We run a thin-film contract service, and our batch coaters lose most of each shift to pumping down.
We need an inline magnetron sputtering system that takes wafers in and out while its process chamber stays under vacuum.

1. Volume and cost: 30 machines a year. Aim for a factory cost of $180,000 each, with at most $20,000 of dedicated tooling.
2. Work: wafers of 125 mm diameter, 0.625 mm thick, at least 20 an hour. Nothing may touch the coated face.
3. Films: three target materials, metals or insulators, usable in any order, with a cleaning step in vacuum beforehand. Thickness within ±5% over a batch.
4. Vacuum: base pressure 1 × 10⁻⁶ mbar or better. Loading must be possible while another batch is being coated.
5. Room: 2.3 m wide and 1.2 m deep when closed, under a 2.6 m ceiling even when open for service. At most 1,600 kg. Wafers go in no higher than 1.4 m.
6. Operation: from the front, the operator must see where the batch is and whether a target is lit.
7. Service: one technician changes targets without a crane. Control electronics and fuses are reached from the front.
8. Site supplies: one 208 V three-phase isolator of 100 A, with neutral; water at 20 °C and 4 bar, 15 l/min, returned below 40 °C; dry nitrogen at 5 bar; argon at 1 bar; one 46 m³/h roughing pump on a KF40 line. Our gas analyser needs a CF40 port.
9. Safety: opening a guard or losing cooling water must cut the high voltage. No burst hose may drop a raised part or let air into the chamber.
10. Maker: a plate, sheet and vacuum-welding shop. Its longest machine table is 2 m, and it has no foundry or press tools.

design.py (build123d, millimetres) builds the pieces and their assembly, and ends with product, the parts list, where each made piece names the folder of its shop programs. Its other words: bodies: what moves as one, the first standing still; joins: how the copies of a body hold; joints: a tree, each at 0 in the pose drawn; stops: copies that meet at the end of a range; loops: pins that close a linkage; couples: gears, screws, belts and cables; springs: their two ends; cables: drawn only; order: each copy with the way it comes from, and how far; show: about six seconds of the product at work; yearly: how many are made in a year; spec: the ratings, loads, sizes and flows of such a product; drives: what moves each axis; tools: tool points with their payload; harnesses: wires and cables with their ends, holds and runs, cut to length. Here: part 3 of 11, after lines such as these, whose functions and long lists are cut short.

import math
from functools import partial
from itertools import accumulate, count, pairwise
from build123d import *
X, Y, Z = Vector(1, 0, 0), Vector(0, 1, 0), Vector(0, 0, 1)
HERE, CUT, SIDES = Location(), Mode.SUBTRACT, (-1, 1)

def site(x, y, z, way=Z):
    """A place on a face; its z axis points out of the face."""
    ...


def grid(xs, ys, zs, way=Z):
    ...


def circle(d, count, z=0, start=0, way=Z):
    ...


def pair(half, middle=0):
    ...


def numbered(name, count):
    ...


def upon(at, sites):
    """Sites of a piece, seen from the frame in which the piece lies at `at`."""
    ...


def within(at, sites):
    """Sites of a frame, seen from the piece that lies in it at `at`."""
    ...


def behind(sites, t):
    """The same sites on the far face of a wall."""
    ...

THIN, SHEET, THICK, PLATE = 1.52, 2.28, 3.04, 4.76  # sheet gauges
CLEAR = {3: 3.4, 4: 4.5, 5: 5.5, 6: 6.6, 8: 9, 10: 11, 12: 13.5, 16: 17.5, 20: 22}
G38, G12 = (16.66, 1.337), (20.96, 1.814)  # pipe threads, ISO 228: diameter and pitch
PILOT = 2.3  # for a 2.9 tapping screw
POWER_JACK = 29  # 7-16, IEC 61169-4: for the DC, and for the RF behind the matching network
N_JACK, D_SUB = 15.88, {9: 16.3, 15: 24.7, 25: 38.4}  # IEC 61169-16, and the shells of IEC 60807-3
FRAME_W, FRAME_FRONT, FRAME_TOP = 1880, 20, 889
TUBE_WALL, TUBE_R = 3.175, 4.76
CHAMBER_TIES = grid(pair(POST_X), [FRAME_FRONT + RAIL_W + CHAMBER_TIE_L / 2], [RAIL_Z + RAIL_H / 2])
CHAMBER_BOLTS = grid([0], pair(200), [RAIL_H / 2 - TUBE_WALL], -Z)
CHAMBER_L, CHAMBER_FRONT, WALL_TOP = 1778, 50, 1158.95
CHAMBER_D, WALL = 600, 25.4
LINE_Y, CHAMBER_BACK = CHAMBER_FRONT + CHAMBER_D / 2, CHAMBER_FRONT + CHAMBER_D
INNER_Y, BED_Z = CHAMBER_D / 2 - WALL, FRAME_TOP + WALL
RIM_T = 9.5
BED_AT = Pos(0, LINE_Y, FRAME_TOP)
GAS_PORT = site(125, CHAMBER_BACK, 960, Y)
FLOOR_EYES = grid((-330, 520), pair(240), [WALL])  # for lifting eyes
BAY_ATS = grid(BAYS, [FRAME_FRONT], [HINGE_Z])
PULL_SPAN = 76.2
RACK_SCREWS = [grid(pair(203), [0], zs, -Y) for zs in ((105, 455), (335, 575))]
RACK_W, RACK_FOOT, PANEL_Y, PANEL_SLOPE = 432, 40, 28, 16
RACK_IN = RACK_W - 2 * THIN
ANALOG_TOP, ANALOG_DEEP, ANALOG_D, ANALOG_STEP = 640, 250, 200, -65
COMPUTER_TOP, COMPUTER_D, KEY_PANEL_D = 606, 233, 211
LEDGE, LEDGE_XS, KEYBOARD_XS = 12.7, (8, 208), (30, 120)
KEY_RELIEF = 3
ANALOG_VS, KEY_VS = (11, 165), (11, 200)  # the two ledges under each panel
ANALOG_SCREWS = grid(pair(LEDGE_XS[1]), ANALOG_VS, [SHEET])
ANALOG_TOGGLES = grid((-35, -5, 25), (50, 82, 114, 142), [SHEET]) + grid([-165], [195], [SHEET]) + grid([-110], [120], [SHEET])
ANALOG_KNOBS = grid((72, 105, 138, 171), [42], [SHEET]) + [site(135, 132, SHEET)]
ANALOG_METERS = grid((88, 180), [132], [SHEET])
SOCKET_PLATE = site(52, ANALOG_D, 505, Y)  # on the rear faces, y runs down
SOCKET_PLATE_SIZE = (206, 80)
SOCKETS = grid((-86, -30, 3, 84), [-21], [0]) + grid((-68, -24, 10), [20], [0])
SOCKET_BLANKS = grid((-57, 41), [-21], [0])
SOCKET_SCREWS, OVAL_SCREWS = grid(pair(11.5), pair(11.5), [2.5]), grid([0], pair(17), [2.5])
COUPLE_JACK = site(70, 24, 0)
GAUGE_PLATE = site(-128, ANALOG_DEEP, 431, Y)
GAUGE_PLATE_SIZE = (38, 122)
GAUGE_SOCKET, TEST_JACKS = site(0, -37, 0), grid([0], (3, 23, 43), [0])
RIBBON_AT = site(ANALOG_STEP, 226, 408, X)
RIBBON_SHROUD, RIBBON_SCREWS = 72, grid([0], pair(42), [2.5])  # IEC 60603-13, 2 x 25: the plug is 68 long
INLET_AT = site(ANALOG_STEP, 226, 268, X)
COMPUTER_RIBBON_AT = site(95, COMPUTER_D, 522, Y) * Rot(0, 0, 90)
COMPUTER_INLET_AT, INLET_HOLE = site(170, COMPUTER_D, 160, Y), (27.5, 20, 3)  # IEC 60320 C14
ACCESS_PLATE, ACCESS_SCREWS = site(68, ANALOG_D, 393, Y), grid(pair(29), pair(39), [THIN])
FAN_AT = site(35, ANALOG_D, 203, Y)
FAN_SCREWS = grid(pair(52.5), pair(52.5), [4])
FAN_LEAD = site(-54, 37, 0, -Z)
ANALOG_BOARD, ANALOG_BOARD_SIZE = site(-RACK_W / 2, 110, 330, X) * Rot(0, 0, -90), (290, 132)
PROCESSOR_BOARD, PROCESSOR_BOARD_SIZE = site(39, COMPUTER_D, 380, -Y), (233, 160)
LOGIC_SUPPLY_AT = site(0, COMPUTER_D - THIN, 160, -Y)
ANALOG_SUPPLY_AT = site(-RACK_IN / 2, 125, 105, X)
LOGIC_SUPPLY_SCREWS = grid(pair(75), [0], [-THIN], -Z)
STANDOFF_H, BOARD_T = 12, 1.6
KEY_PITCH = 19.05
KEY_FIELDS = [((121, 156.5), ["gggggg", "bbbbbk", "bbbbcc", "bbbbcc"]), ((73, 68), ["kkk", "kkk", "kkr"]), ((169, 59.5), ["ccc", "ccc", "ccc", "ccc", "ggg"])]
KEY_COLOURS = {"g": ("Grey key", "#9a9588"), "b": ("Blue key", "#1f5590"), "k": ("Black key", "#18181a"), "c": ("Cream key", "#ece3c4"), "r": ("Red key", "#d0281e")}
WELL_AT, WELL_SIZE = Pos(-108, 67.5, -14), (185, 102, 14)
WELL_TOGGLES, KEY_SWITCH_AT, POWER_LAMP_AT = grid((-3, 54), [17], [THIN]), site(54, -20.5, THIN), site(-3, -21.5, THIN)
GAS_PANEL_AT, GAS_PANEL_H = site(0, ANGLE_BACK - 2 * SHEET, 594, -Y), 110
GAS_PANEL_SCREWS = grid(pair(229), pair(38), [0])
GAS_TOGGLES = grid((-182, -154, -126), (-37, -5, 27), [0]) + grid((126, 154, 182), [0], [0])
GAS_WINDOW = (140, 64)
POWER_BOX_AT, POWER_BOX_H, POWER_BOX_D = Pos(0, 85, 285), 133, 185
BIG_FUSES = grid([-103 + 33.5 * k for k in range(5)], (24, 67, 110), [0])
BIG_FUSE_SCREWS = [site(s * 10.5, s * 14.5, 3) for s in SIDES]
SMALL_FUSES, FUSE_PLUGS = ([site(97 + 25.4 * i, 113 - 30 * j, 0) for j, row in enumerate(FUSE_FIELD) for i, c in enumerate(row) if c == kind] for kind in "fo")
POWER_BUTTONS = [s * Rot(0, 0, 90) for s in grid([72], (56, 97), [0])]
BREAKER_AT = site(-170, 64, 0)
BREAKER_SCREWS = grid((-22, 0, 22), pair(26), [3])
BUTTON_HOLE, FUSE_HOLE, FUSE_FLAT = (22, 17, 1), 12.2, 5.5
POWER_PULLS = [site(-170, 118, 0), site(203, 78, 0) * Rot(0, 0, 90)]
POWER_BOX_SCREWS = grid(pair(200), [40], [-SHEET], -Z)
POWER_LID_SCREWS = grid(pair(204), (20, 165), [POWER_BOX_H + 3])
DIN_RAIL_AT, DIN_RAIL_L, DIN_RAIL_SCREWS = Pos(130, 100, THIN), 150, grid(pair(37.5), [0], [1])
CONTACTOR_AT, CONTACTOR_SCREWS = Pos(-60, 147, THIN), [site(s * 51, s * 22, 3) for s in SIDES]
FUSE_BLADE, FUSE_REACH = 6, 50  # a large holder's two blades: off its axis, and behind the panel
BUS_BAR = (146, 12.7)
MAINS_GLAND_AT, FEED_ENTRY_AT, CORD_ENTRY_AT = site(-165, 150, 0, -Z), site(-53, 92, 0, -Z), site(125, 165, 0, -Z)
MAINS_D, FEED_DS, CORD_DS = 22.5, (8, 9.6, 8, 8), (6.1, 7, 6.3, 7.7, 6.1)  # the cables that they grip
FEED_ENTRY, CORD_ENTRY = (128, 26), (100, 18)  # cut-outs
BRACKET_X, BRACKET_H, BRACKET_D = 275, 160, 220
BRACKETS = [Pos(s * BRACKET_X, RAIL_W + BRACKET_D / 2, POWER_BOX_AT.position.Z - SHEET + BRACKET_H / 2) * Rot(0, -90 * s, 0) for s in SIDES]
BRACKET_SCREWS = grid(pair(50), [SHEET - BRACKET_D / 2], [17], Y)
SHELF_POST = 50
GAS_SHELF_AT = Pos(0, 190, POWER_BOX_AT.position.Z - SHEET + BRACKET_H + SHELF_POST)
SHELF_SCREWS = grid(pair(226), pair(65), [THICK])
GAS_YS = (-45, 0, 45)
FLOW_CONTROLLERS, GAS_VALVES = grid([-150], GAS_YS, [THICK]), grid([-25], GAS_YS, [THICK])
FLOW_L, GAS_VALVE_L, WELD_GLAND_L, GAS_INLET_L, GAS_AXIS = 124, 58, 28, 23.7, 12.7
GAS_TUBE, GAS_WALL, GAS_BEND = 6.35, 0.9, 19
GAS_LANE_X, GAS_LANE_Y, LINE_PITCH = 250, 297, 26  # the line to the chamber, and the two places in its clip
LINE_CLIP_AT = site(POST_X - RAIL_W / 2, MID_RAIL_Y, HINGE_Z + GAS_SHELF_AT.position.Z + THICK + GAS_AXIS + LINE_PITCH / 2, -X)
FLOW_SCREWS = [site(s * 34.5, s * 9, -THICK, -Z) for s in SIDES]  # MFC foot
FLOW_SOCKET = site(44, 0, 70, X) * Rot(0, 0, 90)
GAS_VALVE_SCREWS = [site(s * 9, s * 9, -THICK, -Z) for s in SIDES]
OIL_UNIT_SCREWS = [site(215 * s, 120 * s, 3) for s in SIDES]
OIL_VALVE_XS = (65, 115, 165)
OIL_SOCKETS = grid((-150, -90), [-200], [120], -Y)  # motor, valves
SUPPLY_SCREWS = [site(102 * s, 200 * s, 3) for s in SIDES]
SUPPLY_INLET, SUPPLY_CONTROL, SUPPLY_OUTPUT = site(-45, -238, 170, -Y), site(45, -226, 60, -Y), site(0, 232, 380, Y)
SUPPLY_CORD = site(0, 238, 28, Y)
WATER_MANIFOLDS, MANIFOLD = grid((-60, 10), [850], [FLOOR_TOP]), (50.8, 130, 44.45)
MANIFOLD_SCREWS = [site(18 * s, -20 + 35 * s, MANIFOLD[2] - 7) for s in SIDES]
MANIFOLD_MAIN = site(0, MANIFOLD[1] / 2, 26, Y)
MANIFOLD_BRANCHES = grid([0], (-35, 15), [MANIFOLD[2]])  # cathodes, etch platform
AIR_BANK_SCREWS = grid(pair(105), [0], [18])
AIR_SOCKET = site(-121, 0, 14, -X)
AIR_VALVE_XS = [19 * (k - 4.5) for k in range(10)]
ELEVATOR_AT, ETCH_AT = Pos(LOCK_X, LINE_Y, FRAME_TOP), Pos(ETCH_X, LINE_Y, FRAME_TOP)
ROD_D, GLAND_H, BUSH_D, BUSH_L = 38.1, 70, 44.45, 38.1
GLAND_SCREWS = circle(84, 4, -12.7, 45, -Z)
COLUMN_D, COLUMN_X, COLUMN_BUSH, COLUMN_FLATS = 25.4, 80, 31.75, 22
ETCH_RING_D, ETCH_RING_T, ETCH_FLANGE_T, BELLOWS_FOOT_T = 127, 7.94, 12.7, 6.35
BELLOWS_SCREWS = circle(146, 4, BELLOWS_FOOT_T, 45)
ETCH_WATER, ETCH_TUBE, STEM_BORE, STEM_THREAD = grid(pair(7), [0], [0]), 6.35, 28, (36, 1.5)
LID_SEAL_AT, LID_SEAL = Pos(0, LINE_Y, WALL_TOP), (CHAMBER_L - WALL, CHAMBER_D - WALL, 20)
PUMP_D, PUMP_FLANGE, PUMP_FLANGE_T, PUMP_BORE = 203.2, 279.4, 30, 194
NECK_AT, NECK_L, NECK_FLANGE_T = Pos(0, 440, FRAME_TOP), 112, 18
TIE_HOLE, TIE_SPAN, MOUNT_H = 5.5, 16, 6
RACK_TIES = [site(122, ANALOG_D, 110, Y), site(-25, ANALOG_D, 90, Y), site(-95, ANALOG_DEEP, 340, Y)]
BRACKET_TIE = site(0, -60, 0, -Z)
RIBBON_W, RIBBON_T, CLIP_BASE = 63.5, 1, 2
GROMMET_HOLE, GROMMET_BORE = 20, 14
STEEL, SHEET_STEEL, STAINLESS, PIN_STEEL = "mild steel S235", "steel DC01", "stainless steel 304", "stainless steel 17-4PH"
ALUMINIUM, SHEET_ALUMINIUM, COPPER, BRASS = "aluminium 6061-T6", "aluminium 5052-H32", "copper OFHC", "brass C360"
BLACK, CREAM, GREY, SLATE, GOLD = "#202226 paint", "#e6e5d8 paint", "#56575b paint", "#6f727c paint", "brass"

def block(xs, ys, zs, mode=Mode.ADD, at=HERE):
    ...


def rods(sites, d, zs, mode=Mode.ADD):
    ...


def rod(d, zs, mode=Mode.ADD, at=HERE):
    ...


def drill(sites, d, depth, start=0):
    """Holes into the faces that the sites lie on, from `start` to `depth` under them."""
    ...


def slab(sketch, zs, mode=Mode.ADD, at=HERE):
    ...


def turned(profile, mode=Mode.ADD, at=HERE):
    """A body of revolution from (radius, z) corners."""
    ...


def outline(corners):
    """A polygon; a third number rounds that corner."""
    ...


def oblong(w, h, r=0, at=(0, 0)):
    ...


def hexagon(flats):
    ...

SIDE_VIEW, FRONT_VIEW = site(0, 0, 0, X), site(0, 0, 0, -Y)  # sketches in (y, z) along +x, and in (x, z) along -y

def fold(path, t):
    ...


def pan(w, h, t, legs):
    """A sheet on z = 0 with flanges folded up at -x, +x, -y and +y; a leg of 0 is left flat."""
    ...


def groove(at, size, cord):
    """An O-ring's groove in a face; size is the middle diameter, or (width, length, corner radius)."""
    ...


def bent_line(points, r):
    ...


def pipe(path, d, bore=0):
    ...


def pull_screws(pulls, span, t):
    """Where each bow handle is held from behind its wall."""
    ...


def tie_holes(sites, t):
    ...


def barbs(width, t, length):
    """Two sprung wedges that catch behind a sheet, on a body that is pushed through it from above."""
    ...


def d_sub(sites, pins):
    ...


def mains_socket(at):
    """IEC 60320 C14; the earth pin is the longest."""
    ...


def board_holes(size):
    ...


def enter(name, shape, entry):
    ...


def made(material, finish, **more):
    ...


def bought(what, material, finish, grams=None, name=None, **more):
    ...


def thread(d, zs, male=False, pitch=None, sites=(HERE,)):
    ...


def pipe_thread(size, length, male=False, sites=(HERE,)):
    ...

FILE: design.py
# ---------------------------------------------------------------- racks
def rack_shell(back, top, bay):
    """Sides and back in one sheet, with flanges against the door and the top cut to the panel's slope."""
    half, far, fall = RACK_W / 2, 300, math.tan(math.radians(PANEL_SLOPE))
    slab(fold([(half - 26, SHEET), (half, SHEET), *back, (-half, SHEET), (26 - half, SHEET)], THIN), (RACK_FOOT, top))
    slab(outline([(PANEL_Y, top), (PANEL_Y + far, top - far * fall), (PANEL_Y + far, top)]), pair(half), CUT, SIDE_VIEW)
    for (right, y), (left, _) in zip(back[::2], back[1::2]):  # the back's upper edge is square to the sheet
        block((left - 4 * THIN, right + 4 * THIN), pair(4 * THIN, y), (top - (y + 4 * THIN - PANEL_Y) * fall, top), CUT)
    block(pair(half), (0, 8), (590, top), CUT)  # room for the latches
    drill(RACK_SCREWS[bay], PILOT, 5)


def rear_plate_screws(size):
    """A connector plate lies behind its window: a wide one has three screws above and below, a tall one a screw on each side."""
    x, y = (s / 2 + 6 for s in size)
    return grid([0], pair(y), [0]) + grid(pair(x), pair(y) if x > y else [0], [0])


def socket_holes(sockets, screws=OVAL_SCREWS):
    drill(sockets, 21, 5)
    drill([at * s for at in sockets for s in screws], PILOT, 5)


@made(SHEET_ALUMINIUM, GOLD)
def make_analog_chassis():
    half = RACK_W / 2
    with BuildPart() as chassis:
        rack_shell([(half, ANALOG_D), (ANALOG_STEP, ANALOG_D), (ANALOG_STEP, ANALOG_DEEP), (-half, ANALOG_DEEP)], ANALOG_TOP, 0)
        for at, size in ((SOCKET_PLATE, SOCKET_PLATE_SIZE), (GAUGE_PLATE, GAUGE_PLATE_SIZE)):
            slab(oblong(*size, 1), (-THIN, 0), CUT, at)
            drill(upon(at, rear_plate_screws(size)), CLEAR[3], THIN)
        block(pair(6), pair(RIBBON_SHROUD / 2 + 0.5), (-THIN, 0), CUT, RIBBON_AT)
        drill(upon(RIBBON_AT, RIBBON_SCREWS), PILOT, 5)
        socket_holes([INLET_AT])
        drill(grid([ANALOG_STEP], [212], (228, 241, 307, 324), X), 3.2, THIN)  # spare
        block(pair(22), pair(32), (-THIN, 0), CUT, ACCESS_PLATE)
        drill(upon(ACCESS_PLATE, ACCESS_SCREWS), PILOT, 5)
        drill(upon(ANALOG_SUPPLY_AT, LOGIC_SUPPLY_SCREWS), CLEAR[4], THIN)
        drill([FAN_AT], 114, THIN)
        rods([FAN_AT * FAN_LEAD], 9, (0, THIN), CUT)
        tie_holes(RACK_TIES, THIN)
        drill(upon(FAN_AT, FAN_SCREWS), PILOT, 8)
        drill(behind(upon(ANALOG_BOARD, board_holes(ANALOG_BOARD_SIZE)), 0), 4.2, THIN)
    return chassis.part


@made(SHEET_ALUMINIUM, GOLD)
def make_computer_chassis():
    with BuildPart() as chassis:
        rack_shell([(RACK_W / 2, COMPUTER_D), (-RACK_W / 2, COMPUTER_D)], COMPUTER_TOP, 1)
        drill(behind(upon(PROCESSOR_BOARD, board_holes(PROCESSOR_BOARD_SIZE)), 0), 4.2, THIN)
        drill(upon(LOGIC_SUPPLY_AT, LOGIC_SUPPLY_SCREWS), CLEAR[4], THIN)
        block(pair(6), pair(RIBBON_SHROUD / 2 + 0.5), (-THIN, 0), CUT, COMPUTER_RIBBON_AT)
        drill(upon(COMPUTER_RIBBON_AT, RIBBON_SCREWS), PILOT, 5)
        slab(oblong(*INLET_HOLE), (-THIN, 0), CUT, COMPUTER_INLET_AT)
    return chassis.part


@made(SHEET_ALUMINIUM, GOLD)
def make_rack_floor():
    with BuildPart() as floor:
        with BuildSketch():
            Rectangle(RACK_IN, 186)
            with GridLocations(130, 20, 3, 7):
                SlotOverall(110, 6, mode=CUT)  # vents
        extrude(amount=THIN)
    return floor.part


@made(ALUMINIUM, GOLD)
def make_rack_lip():
    with BuildPart() as lip:
        block(pair(RACK_IN / 2), (-6.35, 0), (-19.05, 0))
    return lip.part


@made(ALUMINIUM, GOLD)
def make_panel_ledge():
    with BuildPart() as ledge:
        block(pair(RACK_IN / 2), (3.2 - LEDGE, 3.2), (-LEDGE, 0))
        block(pair(31, KEY_FIELDS[2][0][0]), (3.2 - KEY_RELIEF, 3.2), (-LEDGE, 0), CUT)  # the number pad's lowest row goes down here
        drill(grid([s * x for x in LEDGE_XS + KEYBOARD_XS for s in SIDES], [0], [0]), 3, LEDGE)
    return ledge.part


@made(SHEET_ALUMINIUM, "#d9dce2 paint")
def make_analog_panel():
    half = RACK_W / 2
    deep, shallow = ((d - PANEL_Y) / math.cos(math.radians(PANEL_SLOPE)) for d in (ANALOG_DEEP, ANALOG_D))
    with BuildPart() as panel:
        slab(outline([(-half, 0, 2), (half, 0, 2), (half, shallow, 2), (ANALOG_STEP, shallow, 2), (ANALOG_STEP, deep, 2), (-half, deep, 2)]), (0, SHEET))
        drill(ANALOG_SCREWS, CLEAR[3], SHEET)
        drill(ANALOG_TOGGLES, 6.2, SHEET)
        drill(ANALOG_KNOBS, 10.2, SHEET)
        for at in ANALOG_METERS:
            block(pair(22), pair(8), (-SHEET, 0), CUT, at)
    return panel.part


def rear_plate(size):
    slab(oblong(size[0] + 24, size[1] + 24, 2), (-THIN, 0))
    drill(rear_plate_screws(size), PILOT, THIN)

@made(SHEET_ALUMINIUM, "aluminium")
def make_socket_plate():
    with BuildPart() as plate:
        rear_plate(SOCKET_PLATE_SIZE)
        socket_holes(SOCKETS, SOCKET_SCREWS)
        drill(upon(SOCKET_BLANKS[1], grid(pair(14.5), pair(14.5), [0])), PILOT, THIN)  # for a socket that isn't fitted
        drill(SOCKET_BLANKS[:1], 12.2, THIN)
        drill(SOCKET_BLANKS[1:], 30, THIN)
        block(pair(22), pair(8), (-THIN, 0), CUT, COUPLE_JACK)
    return plate.part


@made(SHEET_ALUMINIUM, GOLD)
def make_gauge_plate():
    with BuildPart() as plate:
        rear_plate(GAUGE_PLATE_SIZE)
        socket_holes([GAUGE_SOCKET])
        drill(TEST_JACKS, 6, THIN)
    return plate.part


@made(SHEET_ALUMINIUM, "aluminium")
def make_access_plate():
    with BuildPart() as plate:
        slab(oblong(76, 94, 2), (0, THIN))
        drill(ACCESS_SCREWS, CLEAR[3], THIN)
    return plate.part


def keys():
    """Each key's colour and its place on the key panel."""
    return [(c, x + (i - (len(row) - 1) / 2) * KEY_PITCH, y + ((len(rows) - 1) / 2 - j) * KEY_PITCH) for (x, y), rows in KEY_FIELDS for j, row in enumerate(rows) for i, c in enumerate(row)]


def half_panel(side):
    slab(oblong(RACK_W / 2 - 0.5, KEY_PANEL_D, 1, (side * RACK_W / 4, KEY_PANEL_D / 2)), (0, SHEET))
    drill(grid([side * x for x in LEDGE_XS], KEY_VS, [SHEET]), CLEAR[3], SHEET)


@made(SHEET_ALUMINIUM, GREY)
def make_key_panel():
    with BuildPart() as panel:
        half_panel(1)
        for middle, rows in KEY_FIELDS:
            slab(oblong(len(rows[0]) * KEY_PITCH + 1, len(rows) * KEY_PITCH + 1, 0.5, middle), (0, SHEET), CUT)
    return panel.part


@made(SHEET_ALUMINIUM, GREY)
def make_switch_panel():
    with BuildPart() as panel:
        half_panel(-1)
        slab(oblong(WELL_SIZE[0] - 2 * THIN, WELL_SIZE[1] - 2 * THIN, 4, tuple(WELL_AT.position)[:2]), (0, SHEET), CUT)
    return panel.part


@made(SHEET_ALUMINIUM, GREY)
def make_switch_well():
    w, h, deep = WELL_SIZE
    with BuildPart() as well:
        pan(w, h, THIN, [deep] * 4)
        drill(WELL_TOGGLES, 6.2, THIN)
        drill([KEY_SWITCH_AT], 16.2, THIN)
        slab(oblong(*BUTTON_HOLE), (-THIN, 0), CUT, POWER_LAMP_AT)
    return well.part


@made("FR4", "green")
def make_key_board():
    with BuildPart() as board:
        slab(oblong(184, 202, 2, (114, KEY_PANEL_D / 2)), (0, BOARD_T))
        drill(grid(KEYBOARD_XS, KEY_VS, [BOARD_T]), 3.2, BOARD_T)
        for d, dx, dy in ((4, 0, 0), (1.5, 2.54, 5.08), (1.5, -3.81, 2.54)):  # peg and pins of an MX switch
            drill([site(x + dx, y + dy, BOARD_T) for _, x, y in keys()], d, BOARD_T)
    return board.part


def bare_board(size):
    slab(oblong(*size, 2), (0, BOARD_T))
    rods(board_holes(size), 3.2, (0, BOARD_T), CUT)


@made("FR4", "green")
def make_analog_board():
    with BuildPart() as board:
        bare_board(ANALOG_BOARD_SIZE)
    return board.part


@made("FR4", "green")
def make_processor_board():
    with BuildPart() as board:
        bare_board(PROCESSOR_BOARD_SIZE)
    return board.part


@bought("enclosed power supply 120 V to 24 V, 150 W", "aluminium and electronics", "aluminium", 650, threads=thread(4, (-THIN, -THIN - 8), sites=LOGIC_SUPPLY_SCREWS))
def make_logic_supply():
    with BuildPart() as supply:
        block(pair(99.5), pair(49), (0, 38))
        block((85, 99.5), pair(40), (18, 38), CUT)  # terminals
        drill(LOGIC_SUPPLY_SCREWS, 4, THIN + 8)
    return supply.part


# ---------------------------------------------------------------- panel parts: z points out of the panel
@bought("miniature bat-lever switch, three positions, M6 bush, 3 A 250 V", "brass and plastic", "chrome", 4.4, threads=thread(6, (0, 8), True, 0.75))
def make_toggle_switch():
    with BuildPart() as switch:
        block(pair(4), pair(6.5), (-10, 0))
        turned([(0, 0), (3, 0), (3, 8), (1, 8), (1.6, 18, 1.2), (0, 18)])
    return switch.part


@bought("toggle switch M12, on-off-on, paddle lever, 6 A 250 V", "brass and plastic", "black plastic", 18, threads=thread(12, (0, 8), True, 1))
def make_gas_switch():
    with BuildPart() as switch:
        block(pair(7.5), pair(13), (-17, 0))
        rod(12, (0, 8))
        slab(outline([(-2.5, 8), (2.5, 8), (1.2, 24), (-1.2, 24)]), pair(3.5), at=SIDE_VIEW)
    return switch.part


@bought("miniature push button M6, momentary, 1 A", "brass and plastic", "chrome", 3, threads=thread(6, (0, 6), True, 0.75))
def make_jog_button():
    with BuildPart() as button:
        turned([(0, -11), (4.5, -11), (4.5, 0), (3, 0), (3, 6), (2.2, 6), (2.2, 10, 1), (0, 10)])
    return button.part


@bought("potentiometer 10 k, ten turns, M10 bush", "brass and plastic", "blue plastic", 22, threads=thread(10, (0, 6), True, 0.75))
def make_potentiometer():
    with BuildPart() as pot:
        turned([(0, -19), (11, -19), (11, 0), (5, 0), (5, 6), (3, 6), (3, 15), (0, 15)])
    return pot.part


@bought("skirted control knob 28, push-on, 6 shaft", "ABS", "black plastic")
def make_control_knob():
    with BuildPart() as knob:
        turned([(8.5, 0.5), (14, 0.5), (14, 3), (10, 5), (9, 16, 1.5), (0, 16), (0, 15 - SHEET), (3, 15 - SHEET), (3, 4), (8.5, 4)])
        rods(circle(22, 8), 4.5, (6, 16), CUT)
    return knob.part


@bought("edgewise panel meter 48 x 20, 1 mA, push-in", "plastic", "black plastic", 30)
def make_edge_meter():
    with BuildPart() as meter:
        block(pair(22), pair(8), (-40, 0))
        slab(outline([(-24, 0), (24, 0), (24, 2), (0, 9, 70), (-24, 2)]), pair(10), at=FRONT_VIEW)
    return meter.part


@bought("key switch 16 mm, four positions, with key", "zinc", "chrome", 45, threads=thread(16, (0, -12), True, 1))
def make_key_switch():
    with BuildPart() as switch:
        turned([(0, -30), (7.5, -30), (7.5, -12), (8, -12), (8, 0), (11.5, 0), (9.5, 4), (0, 4)])
        slab(outline([(-4, 4), (4, 4), (4, 9), (11, 13, 3), (11, 28, 7), (-11, 28, 7), (-11, 13, 3), (-4, 9)]), pair(1), at=FRONT_VIEW)
    return switch.part


@bought("lit push button, oblong 26 x 21, snap-in, 5 A 250 V", "plastic", "white plastic", 12)
def make_lit_button():
    with BuildPart() as button:
        slab(oblong(*BUTTON_HOLE), (-30, 0))
        barbs(BUTTON_HOLE[1], SHEET, 10)
        slab(oblong(26, 21, 1), (0, 6))
        slab(oblong(21.5, 16.5, 1), (4, 6), CUT)
        slab(oblong(20, 15, 1), (4, 9))
    return button.part


def make_key():
    """A key switch with its cap, standing on the board."""
    with BuildPart() as key:
        block(pair(6), pair(6), (0, LEDGE + 1))
        loft([Pos(0, 0, LEDGE + 1) * oblong(18.2, 18.2, 1), Pos(0, 1, LEDGE + 12) * oblong(12.5, 13.5, 2)], ruled=True)
        rod(70, pair(12), CUT, site(0, 0, LEDGE + 46.3, Y))
    return key.part


for key_name, colour in KEY_COLOURS.values():
    bought(f"keyboard switch with cap, {key_name.lower()}", "ABS", f"{colour} plastic", name=key_name)(make_key)


@bought("captive thumb screw M3 x 10, slotted", STAINLESS, "stainless", threads=thread(3, (0, -10), True))
def make_thumb_screw():
    with BuildPart() as screw:
        turned([(0, -10), (1.5, -10), (1.5, 0), (5, 0), (5, 10, 1), (0, 10)])
        block(pair(0.6), pair(5), (8, 10), CUT)
    return screw.part


def socket_shell(flange, screws):
    slab(flange, (0, 2.5))
    rod(20, (-10, 13))
    rod(16, (4, 13), CUT)
    drill(screws, 3.2, 2.5)


@bought("circular socket, square flange, shell 14, 19 pins", "plastic", "black plastic", 12, threads=thread(20, (4, 13), True, 1))
def make_circular_socket():
    with BuildPart() as socket:
        socket_shell(oblong(30, 30, 3), SOCKET_SCREWS)
    return socket.part


@bought("circular socket, oval flange, shell 14, 19 pins", "plastic", "black plastic", 12, threads=thread(20, (4, 13), True, 1))
def make_oval_socket():
    with BuildPart() as socket:
        socket_shell(outline([(15, 0, 13), (0, 26, 4.5), (-15, 0, 13), (0, -26, 4.5)]), OVAL_SCREWS)
    return socket.part


@bought("circular plug with cable clamp, shell 14, 19 pins", "plastic", "black plastic", 16, threads=thread(20, (6, 13), pitch=1))
def make_circular_plug():
    with BuildPart() as plug:
        turned([(10, 6), (13, 6), (13, 22), (10.5, 23), (10.5, 34), (7, 38), (7, 44), (0, 44), (0, 13), (10, 13)])
    return plug.part


@bought("ribbon cable header, 50 pins, panel mount", "plastic", "#2f78c8 plastic", 20)
def make_ribbon_header():
    with BuildPart() as header:
        block(pair(7), pair(46.5), (0, 2.5))
        block(pair(5.5), pair(RIBBON_SHROUD / 2), (-8, 13))
        block(pair(3.5), pair(RIBBON_SHROUD / 2 - 1.5), (5, 13), CUT)
        for s in SIDES:
            block(pair(3), pair(1.2, s * RIBBON_SHROUD / 2), (2.5, 24))  # latches
        drill(RIBBON_SCREWS, 3.2, 2.5)
    return header.part


@bought("coaxial test jack, knurled press mount for a 6 mm hole", "brass", "gold")
def make_test_jack():
    with BuildPart() as jack:
        slab(hexagon(8), (0, 2))
        turned([(0, -7), (2.9, -7), (2.9, -2.5), (3.02, -2), (3.02, 0), (2, 0), (2, 9), (1.2, 9), (1.2, 4), (0, 4)])
    return jack.part


@bought("thermocouple panel jack, type K, push-in", "PA6", "yellow plastic")
def make_thermocouple_jack():
    with BuildPart() as jack:
        block(pair(22), pair(8), (-16, 0))
        slab(oblong(49, 20, 1), (0, 3))
        drill(grid(pair(5.5), [0], [3]), 4.5, 14)
    return jack.part


def hole_plug(hole, head):
    r = hole / 2
    turned([(0, 0), (r - 0.6, 0), (r - 0.6, -7), (r - 0.2, -7), (r + 0.3, -SHEET), (r, -SHEET), (r, 0), (head / 2, 0), (head / 2 - 2, 1.5), (0, 1.5)])
    for turn in (0, 60, 120):
        block(pair(head / 2), pair(0.8), (-7, 0), CUT, Rot(0, 0, turn))  # six barbed fingers


@bought("hole plug 12.2", "steel", "nickel")
def make_small_hole_plug():
    with BuildPart() as plug:
        hole_plug(12.2, 16)
    return plug.part


@bought("hole plug 30", "steel", "nickel")
def make_large_hole_plug():
    with BuildPart() as plug:
        hole_plug(30, 35)
    return plug.part


@bought("fan 120 x 38, 120 V 14 W, with guard", "aluminium and plastic", "black plastic", 450)
def make_rack_fan():
    with BuildPart() as fan:
        slab(oblong(120, 120, 6), (0, 4))
        rod(120, (4, 38))
        rod(114, (0, 38), CUT)
        rod(50, (4, 38))
        for d in (66, 82, 98):
            turned([(d / 2 - 1, 36), (d / 2 + 1, 36), (d / 2 + 1, 38), (d / 2 - 1, 38)])
        for turn in (45, 135):
            block(pair(58), pair(2), (35, 38), at=Rot(0, 0, turn))
        for at in circle(76, 5, 19):
            block(pair(15), pair(14), pair(0.6), at=at * Rot(40, 0, 0))  # blades
        drill(FAN_SCREWS, 3.4, 4)
    return fan.part


@bought("appliance inlet IEC 60320 C14, snap-in, 10 A 250 V", "PA6", "black plastic", 10)
def make_appliance_inlet():
    with BuildPart() as inlet:
        slab(oblong(31, 24, 2), (0, 3))
        slab(oblong(*INLET_HOLE), (-17, 0))
        barbs(INLET_HOLE[1], THIN, 12)
        mains_socket(Pos(0, 0, 3))
    return inlet.part


@bought("weld-on earth tab 6.3 x 0.8", "aluminium 5052", "aluminium")
def make_earth_tab():
    with BuildPart() as tab:
        slab(oblong(14, 30, 2), (0, 0.8))
        block(pair(3.15), pair(0.4), (0.8, 11))
    return tab.part


def make_grommet(t):
    (bore, hole), lip = (d / 2 for d in (GROMMET_BORE, GROMMET_HOLE)), t / 2 + 1.5
    with BuildPart() as ring:
        turned([corner for s in SIDES for corner in [(bore, s * lip), (hole + 0.8, s * lip, 1), (hole + 0.8, s * t / 2), (hole, s * t / 2)][::-s]])
    return ring.part


def grommet(t):
    return enter(f"Grommet {GROMMET_HOLE}x{t:.1f}", partial(make_grommet, t), {"bought": f"grommet for a hole of {GROMMET_HOLE} in sheet of {t:.1f}", "material": "rubber EPDM", "finish": "black rubber"})


# ---------------------------------------------------------------- right bay: gas panel and power box
@made(SHEET_ALUMINIUM, GREY)
def make_gas_panel():
    with BuildPart() as panel:
        slab(oblong(470, GAS_PANEL_H, 2), (-SHEET, 0))
        slab(oblong(*GAS_WINDOW, 6, (0, 14)), (-SHEET, 0), CUT)
        drill(GAS_PANEL_SCREWS + grid(pair(81), pair(24, 14), [0]), CLEAR[4], SHEET)
        drill(GAS_TOGGLES, 12.2, SHEET)
    return panel.part


@made(SHEET_ALUMINIUM, GOLD)
def make_bay_bracket():
    """The power box slides on its lower flange and the gas shelf stands on the upper; both are drilled alike."""
    with BuildPart() as bracket:
        pan(BRACKET_H, BRACKET_D, SHEET, [85, 85, 28, 0])
        drill(BRACKET_SCREWS, CLEAR[4], SHEET)
        tie_holes([BRACKET_TIE], SHEET)
        rods(within(BRACKETS[1], upon(POWER_BOX_AT, POWER_BOX_SCREWS)), CLEAR[3], pair(250), CUT)
        rods(within(BRACKETS[1], upon(GAS_SHELF_AT, SHELF_SCREWS)), 4, pair(250), CUT)
    return bracket.part


@bought("hexagon standoff M4 x 50, male and female", "aluminium", "aluminium", threads=thread(4, (0, -6), True) + thread(4, (SHELF_POST, SHELF_POST - 12)))
def make_shelf_standoff():
    with BuildPart() as standoff:
        slab(hexagon(10), (0, SHELF_POST))
        rod(4, (-6, 0))
        rod(4, (SHELF_POST - 12, SHELF_POST), CUT)
    return standoff.part


@made(SHEET_ALUMINIUM, GOLD)
def make_gas_shelf():
    with BuildPart() as shelf:
        slab(oblong(476, 156, 3), (0, THICK))
        drill(SHELF_SCREWS + [at * s for at in FLOW_CONTROLLERS for s in FLOW_SCREWS] + [at * s for at in GAS_VALVES for s in GAS_VALVE_SCREWS], CLEAR[4], THICK)
        drill([site(-62, -25, THICK)], 18, THICK)
    return shelf.part


def face_seal_male(at, length):
    """A male 1/4 face-seal end, 9/16-18, from the crest of its bead."""
    turned([(0, -length), (7.145, -length), (7.145, -4.8), (6.1, -4.8), (6.1, -0.4), (4.7, -0.4), (4.2, 0), (3.65, 0), (3.15, -0.4), (0, -0.4)], at=at)
    drill([at], 4.6, length)


def face_seal_ports(length):
    return [site(s * length / 2, 0, GAS_AXIS, X * s) for s in SIDES]


def face_seal_ends(length):
    for at in face_seal_ports(length):
        face_seal_male(at, length / 2)


def face_seal_threads(ports, male):
    return thread(14.29, (-4.8, -12.7), male, 1.411, ports)


def face_seal_female(at):
    """The nut, with its gland and gasket as one."""
    slab(hexagon(19.05), (-12.7, 7.9), at=at)
    drill([at], 14.29, 12.7)


@bought("face seal 1/4 weld gland, with female nut and gasket", "stainless steel 316", "stainless", threads=face_seal_threads([HERE], False))
def make_weld_gland():
    with BuildPart() as gland:
        face_seal_female(HERE)
        rod(GAS_TUBE, (0, WELD_GLAND_L))
        rod(4.6, (0, WELD_GLAND_L), CUT)
    return gland.part


HEADER_W, HEADER_OUT = 12.7, GAS_LANE_Y - FRAME_FRONT - GAS_SHELF_AT.position.Y
HEADER_YS = (GAS_YS[0] - 10, HEADER_OUT + 10)
HEADER_END, HEADER_CONNECTOR = site(0, HEADER_YS[0], 0, -Y), site(-HEADER_W / 2 - WALL, HEADER_OUT, 0, -X)
VALVE_INLET, VALVE_OUTLET = GAS_VALVES[0].inverse() * FLOW_CONTROLLERS[0] * face_seal_ports(FLOW_L)[1], face_seal_ports(GAS_VALVE_L)[1]
GAS_HEADER_AT = Pos((GAS_VALVES[1] * VALVE_OUTLET * Pos(0, 0, WELD_GLAND_L)).position + X * HEADER_W / 2)
GAS_PILOT = site(-20, 0, 148, -X)


@made("stainless steel 316L", "stainless")
def make_gas_header():
    """It gathers the three gases for the line to the chamber."""
    with BuildPart() as header:
        block(pair(HEADER_W / 2), HEADER_YS, pair(HEADER_W / 2))
        drill([HEADER_END], 4.6, HEADER_YS[1] - HEADER_YS[0] - 6)
        drill(grid([-HEADER_W / 2], (*GAS_YS, HEADER_OUT), [0], -X), 4, HEADER_W / 2)
    return header.part


@made("stainless steel 316L", "stainless")
def make_header_plug():
    with BuildPart() as plug:
        turned([(0, -3), (2, -3), (2.25, -2.75), (2.25, 0), (3.75, 0), (3.75, 2), (0, 2)])
    return plug.part


LINE_UNION = BAY_ATS[2] * GAS_SHELF_AT * GAS_HEADER_AT * HEADER_CONNECTOR * Pos(0, 0, GAS_INLET_L)


def gas_way(union, back, *end):
    """Corners of a line from its header's face seal, before the etch lift and between the bays to the rear."""
    x, y, z = (union * Pos(0, 0, WELD_GLAND_L)).position
    return [Vector(p) for p in ((x, y, z), (GAS_LANE_X, y, z), (GAS_LANE_X, back, z), (end[0].X, back, z), *end)]


GAS_WAY = gas_way(LINE_UNION, CHAMBER_BACK + 150, GAS_PORT.position + Y * 150, GAS_PORT.position + Y * (GAS_INLET_L + WELD_GLAND_L))


@made("stainless steel 316L", "stainless")
def make_gas_line():
    with BuildPart() as line:
        pipe(bent_line(GAS_WAY, GAS_BEND), GAS_TUBE, GAS_TUBE - 2 * GAS_WALL)
    return line.part


LINE_STANDOFF = LINE_CLIP_AT.position.X - GAS_LANE_X
LINE_CLIP_SCREW = site(0, 0, LINE_STANDOFF + 8)


@bought(f"twin stand-off clip for 6.35 tubes at {LINE_PITCH}, for an M4 screw", "PP", "black plastic")
def make_line_clip():
    """It holds the gas line to the middle post; its upper place is free."""
    top = LINE_CLIP_SCREW.position.Z
    with BuildPart() as clip:
        slab(oblong(30, 40, 3), (0, top))
        for y in pair(LINE_PITCH / 2):
            rod(GAS_TUBE, pair(15), CUT, site(0, y, LINE_STANDOFF, X))
            block(pair(15), pair(GAS_TUBE / 2, y), (LINE_STANDOFF, top), CUT)
        drill([LINE_CLIP_SCREW], CLEAR[4], top)
    return clip.part


@bought("mass flow controller 1/4 face seal, 0.1 slm, 28.5 wide", "stainless steel 316 and electronics", "grey paint", 740, threads=thread(4, (-THICK, -THICK - 7), sites=FLOW_SCREWS) + face_seal_threads(face_seal_ports(FLOW_L), True))
def make_flow_controller():
    with BuildPart() as controller:
        block(pair(40), pair(14.25), (0, 25.4))
        slab(oblong(76, 27, 2), (25.4, 128))
        face_seal_ends(FLOW_L)
        d_sub([FLOW_SOCKET], 9)
        drill(FLOW_SCREWS, 4, THICK + 7)
    return controller.part


@bought(
    "diaphragm valve, air to open, 1/4 face seal, female in and male out", "stainless steel 316", "stainless", 470,
    threads=thread(4, (-THICK, -THICK - 7), sites=GAS_VALVE_SCREWS) + face_seal_threads([VALVE_INLET], False) + face_seal_threads([VALVE_OUTLET], True),
)
def make_gas_valve():
    with BuildPart() as valve:
        block(pair(14), pair(14), (0, 25.4))
        slab(hexagon(22), (25.4, 40))
        turned([(0, 40), (7, 40), (7, 98), (17, 98), (17, 116), (21, 116), (21, 140, 2), (0, 140)])
        rod(12, (140, 154))
        rod(10, (-20, 0), at=GAS_PILOT)
        face_seal_female(VALVE_INLET)
        rod(8.9, (0, -VALVE_INLET.position.X), at=VALVE_INLET)
        rod(4.6, (0, -VALVE_INLET.position.X), CUT, VALVE_INLET)
        face_seal_male(VALVE_OUTLET, GAS_VALVE_L / 2)
        drill(GAS_VALVE_SCREWS, 4, THICK + 7)
    return valve.part


@made(SHEET_ALUMINIUM, GOLD)
def make_power_box():
    half, top = RACK_W / 2, POWER_BOX_H
    with BuildPart() as box:
        slab(fold([(20 - half, top), (-half, top), (-half, 0), (half, 0), (half, top), (half - 20, top)], THIN), (-SHEET, SHEET - POWER_BOX_D), at=FRONT_VIEW)
        drill(POWER_BOX_SCREWS + POWER_LID_SCREWS, PILOT, 6)
        drill(upon(DIN_RAIL_AT, DIN_RAIL_SCREWS) + upon(CONTACTOR_AT, CONTACTOR_SCREWS), CLEAR[4], 6)
        drill([MAINS_GLAND_AT], 32.3, THIN)
        for at, size in ((FEED_ENTRY_AT, FEED_ENTRY), (CORD_ENTRY_AT, CORD_ENTRY)):
            slab(oblong(*size, 2), (-THIN, 0), CUT, at)
    return box.part


def fuse_hole():
    """Its flat keeps a small holder from turning with its cap."""
    with BuildSketch() as sketch:
        Circle(FUSE_HOLE / 2)
        split(bisect_by=Plane.YZ.offset(FUSE_FLAT), keep=Keep.BOTTOM)
    return sketch.sketch


@made(SHEET_ALUMINIUM, GOLD)
def make_fuse_panel():
    with BuildPart() as panel:
        slab(oblong(RACK_W, POWER_BOX_H, 3, (0, POWER_BOX_H / 2)), (-SHEET, 0))
        drill(BIG_FUSES, 22.5, SHEET)
        drill([at * s for at in BIG_FUSES for s in BIG_FUSE_SCREWS] + upon(BREAKER_AT, BREAKER_SCREWS), PILOT, 6)
        drill(FUSE_PLUGS, FUSE_HOLE, SHEET)
        for at in SMALL_FUSES:
            slab(fuse_hole(), (-SHEET, 0), CUT, at)
        for at in POWER_BUTTONS:
            slab(oblong(*BUTTON_HOLE), (-SHEET, 0), CUT, at)
        block(pair(36), pair(21), (-SHEET, 0), CUT, BREAKER_AT)
        drill(pull_screws(POWER_PULLS, PULL_SPAN, SHEET), CLEAR[4], SHEET)
    return panel.part


@made(SHEET_ALUMINIUM, GOLD)
def make_power_box_back():
    with BuildPart() as back:
        slab(oblong(RACK_W, POWER_BOX_H, 3, (0, POWER_BOX_H / 2)), (0, SHEET))
    return back.part


@made("acrylic", "clear")
def make_power_box_lid():
    with BuildPart() as lid:
        slab(oblong(RACK_W - 4, POWER_BOX_D - 8, 3, (0, POWER_BOX_D / 2)), (0, 3))
        drill(within(Pos(0, 0, POWER_BOX_H), POWER_LID_SCREWS), 4, 3)
    return lid.part


@bought("panel fuse holder 10 x 38, flanged, 32 A 600 V, with fuse", "bakelite", "black plastic", 40)
def make_large_fuse_holder():
    ear = BIG_FUSE_SCREWS[1].position
    with BuildPart() as holder:
        with BuildSketch():
            SlotCenterPoint((0, 0), (ear.X, ear.Y), 10)
            Circle(15)
        extrude(amount=3)
        turned([(0, -42), (11, -42), (11, 3), (12.5, 3), (12.5, 10), (11, 10), (11, 22, 2), (0, 22)])
        for y in pair(FUSE_BLADE):
            block(pair(3.15), pair(0.4, y), (-FUSE_REACH, -42))
        rods(circle(23.5, 8), 3, (12, 22), CUT)  # flutes
        drill(BIG_FUSE_SCREWS, 3.4, 3)
    return holder.part


@made("copper", "copper")
def make_bus_bar():
    """One phase, 50 A, soldered under the lower blades of a row of fuse holders."""
    with BuildPart() as bar:
        slab(oblong(*BUS_BAR, 2), (-THIN, 0))
    return bar.part


@bought("panel fuse holder 6.3 x 32, snap-in, 15 A 250 V, with fuse", "PA6", "black plastic", 10)
def make_small_fuse_holder():
    with BuildPart() as holder:
        slab(fuse_hole(), (-10, 0))
        turned([(0, -36), (5.4, -36), (5.4, 0), (9, 0), (9, 4), (8, 4), (8, 15, 1.5), (0, 15)])
        barbs(FUSE_HOLE - 0.2, SHEET, 3)
        rods(circle(17, 8), 2, (7, 15), CUT)  # flutes
    return holder.part


@bought("circuit breaker, three poles, 50 A 240 V, panel mount, with lock-out", "bakelite", "black plastic", 350)
def make_main_breaker():
    with BuildPart() as breaker:
        block(pair(35.5), pair(20.5), (-65, 0))
        slab(oblong(80, 62, 3), (0, 3))
        for x in (-19, 0, 19):
            block(pair(3, x), (-4, 4), (3, 18))
        block(pair(24), (-5, 5), (18, 24))  # the bar that ties the three handles
        block((-36, -27), pair(21), (3, 22))  # lock-out
        drill(BREAKER_SCREWS, 3.4, 3)
    return breaker.part


@bought(f"DIN rail 35 x 7.5, {DIN_RAIL_L} long", "steel", "zinc steel")
def make_din_rail():
    with BuildPart() as rail:
        slab(fold([(-17.5, 6.5), (-13.5, 6.5), (-13.5, 0), (13.5, 0), (13.5, 6.5), (17.5, 6.5)], 1), pair(DIN_RAIL_L / 2), at=SIDE_VIEW)
        drill(DIN_RAIL_SCREWS, CLEAR[4], 1)
    return rail.part


def din_foot(width):
    """The hooks with which a unit holds on a 35 rail, IEC 60715."""
    block(pair(width / 2), pair(21), (4.5, 7.5))
    block(pair(width / 2), pair(17.5), (6.5, 7.5), CUT)
    slab(outline([(-17.6, 4.5), (17.6, 4.5), (16.9, 6.5), (-16.9, 6.5)]), pair(width / 2), CUT, SIDE_VIEW)


CONTACTOR_LINE, CONTACTOR_LOAD, CONTACTOR_COIL = site(-45, 0, 40, -X), site(45, 0, 40, X), site(25, 0, 72, X)


@bought("contactor, three poles, 65 A, coil 120 V, one auxiliary contact", "plastic and copper", "dark grey plastic", 860)
def make_main_contactor():
    with BuildPart() as contactor:
        slab(oblong(114, 55, 3), (0, 3))
        block(pair(CONTACTOR_LOAD.position.X), pair(27.5), (3, 55))
        block(pair(CONTACTOR_COIL.position.X), pair(27.5), (55, 85))
        drill(grid(pair(36), (-17.5, 0, 17.5), [55]), 9, 6)  # the lugs' screws
        drill(CONTACTOR_SCREWS, CLEAR[4], 3)
    return contactor.part


TERMINALS = {  # from the left, with their width; the neutrals are bridged, and the rail joins the earths to the box
    "mains": (10, ["N", "PE"]),
    "first earth": (10, ["PE"]),
    "second earth": (10, ["PE"]),
    "rack": (5, ["RACK", "FAN", "N", "PE"]),
    "computer": (5, ["COMPUTER", "N", "PE"]),
    "hood": (5, ["MONITOR", "TUNER", "GAUGES", "N", "PE"]),
    "stop": (5, ["CONTROL", "RELEASED"]),
    "spare": (5, numbered("SPARE", 3)),
}
TERMINAL_EDGES, TERMINAL_H, TERMINAL_ENTRY = list(accumulate((width * len(nets) for width, nets in TERMINALS.values()), initial=0)), 48, 11
TERMINAL_XS = {group: (left + right - TERMINAL_EDGES[-1]) / 2 for group, (left, right) in zip(TERMINALS, pairwise(TERMINAL_EDGES))}


@bought("row of terminals for DIN rail, 4 of 16 mm2 76 A and 17 of 2.5 mm2 24 A, with bridges and end clamps", "PA6 and brass", "grey plastic", 280)
def make_terminal_row():
    with BuildPart() as row:
        block(pair(TERMINAL_EDGES[-1] / 2 + 5), pair(23), (7.5, TERMINAL_H))
        for group, (width, nets) in TERMINALS.items():
            with Locations((TERMINAL_XS[group], 0, TERMINAL_H)), GridLocations(width, 36, len(nets), 2):
                Box(3, 3, 8, mode=CUT)  # a screwdriver opens the spring here
        din_foot(TERMINAL_EDGES[-1])
    return row.part


@bought(f"cable gland M32 for a cable of {MAINS_D}", "PA6", "grey plastic", threads=thread(32, (0, -8), True, 1.5))
def make_mains_gland():
    with BuildPart() as gland:
        turned([(0, -8), (16, -8), (16, 34, 4), (0, 34)])
        for zs in ((0, 6), (14, 26)):
            slab(hexagon(36), zs)
        rod(MAINS_D, (-8, 34), CUT)
    return gland.part


def entry_holes(size, cables):
    return grid([size[0] * ((k + 0.5) / len(cables) - 0.5) for k in range(len(cables))], [0], [0])


def make_entry_plate(size, cables):
    with BuildPart() as plate:
        slab(oblong(size[0] + 8, size[1] + 8, 3), (0, 7))
        slab(oblong(*size, 2), (-7, 0))
        barbs(size[1], THIN, size[0] - 20)
        for at, d in zip(entry_holes(size, cables), cables):
            rod(d, pair(7), CUT, at)
    return plate.part


for entry, cut_out, gripped in (("Feed entry", FEED_ENTRY, FEED_DS), ("Cord entry", CORD_ENTRY, CORD_DS)):
    bought(f"cable entry plate with strain relief, snap-in, {len(gripped)} ways", "PA6", "black plastic", name=entry)(partial(make_entry_plate, cut_out, gripped))

# ---------------------------------------------------------------- services
@bought("hydraulic power unit 208 V 1.5 kW, 90 bar, 7 l/min, with starter, relief valve, three valve sections with reducing and flow valves, two with pilot check valves, one solenoid bypass, accumulator 0.3 l and pressure switch", "steel", "#3d5a80 paint", 48000)
def make_oil_unit():
    """Hoist and etch lift get 70 bar. The elevator travels on 8 bar, 2.5 kN, which can neither raise the lid (3.7 kN) nor crush the carrier.

    Only at its top, and with the chamber under vacuum, does the bypass give it 90 bar: 28 kN against 15 of air and weight and up to 10 for the seal.
    Accumulator and pressure switch keep that up. The chamber is vented through the lock, and so only with the elevator down.
    """
    with BuildPart() as unit:
        slab(oblong(460, 280, 5), (0, 3))
        slab(oblong(400, 280, 15), (3, 200))  # tank
        turned([(0, 200), (100, 200), (100, 212), (78, 212), (78, 450, 15), (0, 450)], at=Pos(-85, 0, 0))  # motor
        block((40, 190), pair(45), (200, 260))
        for x in OIL_VALVE_XS:
            block(pair(22, x), pair(100), (260, 310))  # valves
        turned([(0, 310), (12, 310), (12, 325), (46, 325, 30), (46, 425, 40), (0, 425)], at=Pos(OIL_VALVE_XS[0], 0, 0))  # accumulator
        rods(grid(OIL_VALVE_XS[:1], pair(72), [310]), 34, (0, 55))  # bypass valve and pressure switch
        rod(45, (200, 235), at=Pos(130, 100, 0))  # filler
        block((-180, -60), (-185, -140), (80, 190))  # starter
        rods(OIL_SOCKETS, 26, (-15, 0))
        drill(OIL_UNIT_SCREWS, CLEAR[6], 3)
    return unit.part


def supply_case(jack):
    """A 4U case that stands on its side."""
    slab(oblong(228, 440, 4), (0, 3))
    block(pair(88.5), pair(220), (3, 435))
    drill(grid([0], [220], (110, 250), Y), 118, 4)  # fans
    rod(23, (-18, 0), at=SUPPLY_INLET)
    rod(jack, (-12, 0), at=SUPPLY_OUTPUT)
    d_sub([SUPPLY_CONTROL], 15)
    drill(SUPPLY_SCREWS, CLEAR[6], 3)


@bought("DC magnetron supply 208 V three-phase, 10 kW, 1000 V, with its cord, a 40 A breaker and a line contactor on a separate control inlet", "steel and electronics", "grey paint", 38000, "DC supply")
def make_dc_supply():
    with BuildPart() as supply:
        supply_case(POWER_JACK)
        slab(hexagon(30), (-18, 0), at=SUPPLY_CORD)  # its cord's gland
    return supply.part


@bought("RF generator 208 V, 13.56 MHz, 1.5 kW", "steel and electronics", "grey paint", 30000, "RF generator")
def make_rf_generator():
    with BuildPart() as generator:
        supply_case(N_JACK)
    return generator.part


@made(BRASS, "brass", threads=pipe_thread(G12, 14, sites=[MANIFOLD_MAIN]) + pipe_thread(G38, 10, sites=MANIFOLD_BRANCHES))
def make_water_manifold():
    """One feeds the three cathodes in series, 10 l/min, and the etch platform, 2 l/min; the other takes both returns."""
    wide, long, high = MANIFOLD
    with BuildPart() as manifold:
        block(pair(wide / 2), pair(long / 2), (0, high))
        drill([MANIFOLD_MAIN], 19, long - 18)
        drill([MANIFOLD_MAIN], G12[0], 16)
        drill(MANIFOLD_BRANCHES, G38[0], 16)
        drill(MANIFOLD_SCREWS, CLEAR[6], high)
        drill(MANIFOLD_SCREWS, 11, 0, -7)
    return manifold.part


def hose_tail(size, hose, length):
    """A compression fitting on a parallel pipe thread, with its sealing ring and the sleeve that backs the hose."""
    rod(size[0], (-9, 0))
    rod(hose + 5, (0, length))
    slab(hexagon(round(size[0] + 4)), (0, 8))
    slab(hexagon(round(hose + 8)), (length - 15, length - 1))
    rod(round(0.6 * hose, 1), (-9, length), CUT)


HOSE_D, MAIN_HOSE_D, TAIL_L, FLOW_SWITCH_L = 12.7, 19, 28, 85
FLOW_SWITCH_LEAD = site(30, 0, 40, X)


def make_water_fitting(size, hose):
    with BuildPart() as fitting:
        hose_tail(size, hose, TAIL_L)
    return fitting.part


def make_flow_switch(hose):
    with BuildPart() as switch:
        rod(28, (8, FLOW_SWITCH_L - 18))
        block((0, 24), pair(8), (18, 62))  # reed contact
        rod(8, (-6, 0), at=FLOW_SWITCH_LEAD)
        hose_tail(G38, hose, FLOW_SWITCH_L)
    return switch.part


bought("compression fitting G1/2 for 19 hose", BRASS, "brass", name="Main water fitting", threads=pipe_thread(G12, 9, True))(partial(make_water_fitting, G12, MAIN_HOSE_D))
for branch, tube, litres in (("Cathode", HOSE_D, 7), ("Etch", ETCH_TUBE, 1.2)):
    bought(f"compression fitting G3/8 for {tube} hose", BRASS, "brass", name=f"{branch} water fitting", threads=pipe_thread(G38, 9, True))(partial(make_water_fitting, G38, tube))
    bought(f"piston flow switch G3/8, makes at {litres} l/min, 24 V", BRASS, "brass", 260, f"{branch} flow switch", threads=pipe_thread(G38, 9, True))(partial(make_flow_switch, tube))


@bought("valve bank, three 5/2 and seven double 3/2 solenoid valves 24 V 1 W, with regulator", "aluminium and plastic", "aluminium", 1600)
def make_air_valve_bank():
    with BuildPart() as bank:
        block(pair(115), pair(35), (0, 23))
        for x in AIR_VALVE_XS:
            block(pair(8, x), (-35, 60), (23, 55))
        d_sub([AIR_SOCKET], 25)
        drill(AIR_BANK_SCREWS, CLEAR[6], 18)
        drill(AIR_BANK_SCREWS, 11, 0, -5)
    return bank.part


@bought("self-adhesive cable tie mount 28 x 28", "PA6", "white plastic")
def make_tie_mount():
    with BuildPart() as mount:
        slab(oblong(28, 28, 2), (0, 2))
        block(pair(6), pair(4), (2, MOUNT_H))
        block(pair(3), pair(4), (2, 4), CUT)
    return mount.part


@bought("self-adhesive hinged clamp for 50-way flat cable", "PA6", "grey plastic")
def make_ribbon_clip():
    with BuildPart() as clip:
        slab(oblong(RIBBON_W + 7, 16, 2), (0, CLIP_BASE))
        block(pair(RIBBON_W / 2 + 3), pair(4), (CLIP_BASE, 2 * CLIP_BASE + RIBBON_T))
        block(pair(RIBBON_W / 2 + 0.5), pair(4), (CLIP_BASE, CLIP_BASE + RIBBON_T), CUT)
    return clip.part


# ---------------------------------------------------------------- chamber
COLUMN_SITES = within(BED_AT, [at * s for at in (ELEVATOR_AT, ETCH_AT) for s in grid(pair(COLUMN_X), [0], [0])])


@made(STAINLESS, "stainless", threads=thread(16, (0, 18), pitch=1.5, sites=COLUMN_SITES))
def make_chamber_floor():
    with BuildPart() as floor:
        block(pair(CHAMBER_L / 2), pair(CHAMBER_D / 2), (0, WALL))
        lifts = within(BED_AT, [ELEVATOR_AT, ETCH_AT])
        rods(lifts, ROD_D + 2, (0, WALL), CUT)
        drill([at * s for at in lifts for s in GLAND_SCREWS], 8, 12.7 + 16)
        rods(COLUMN_SITES, 16, (0, 18), CUT)
        drill(upon(lifts[1] * Pos(0, 0, WALL), BELLOWS_SCREWS), 6, BELLOWS_FOOT_T + 14)
        rods(within(BED_AT, [NECK_AT]), PUMP_BORE + 3, (0, WALL), CUT)
        drill(within(BED_AT, [at * s for at in CHAMBER_TIES for s in CHAMBER_BOLTS]), 10, TUBE_WALL + 16)
        drill(FLOOR_EYES, 12, 18)
    return floor.part


@made(STAINLESS, "stainless")
def make_chamber_rim():
    """One closed frame, so that no seam crosses the lid's seal; it is faced and grooved once it is welded on the walls."""
    with BuildPart() as rim:
        block(pair(CHAMBER_L / 2), pair(CHAMBER_D / 2), (-RIM_T, 0))
        slab(oblong(CHAMBER_L - 2 * WALL, 2 * INNER_Y, 5), (-RIM_T, 0), CUT)
        groove(HERE, LID_SEAL, 5.33)
    return rim.part
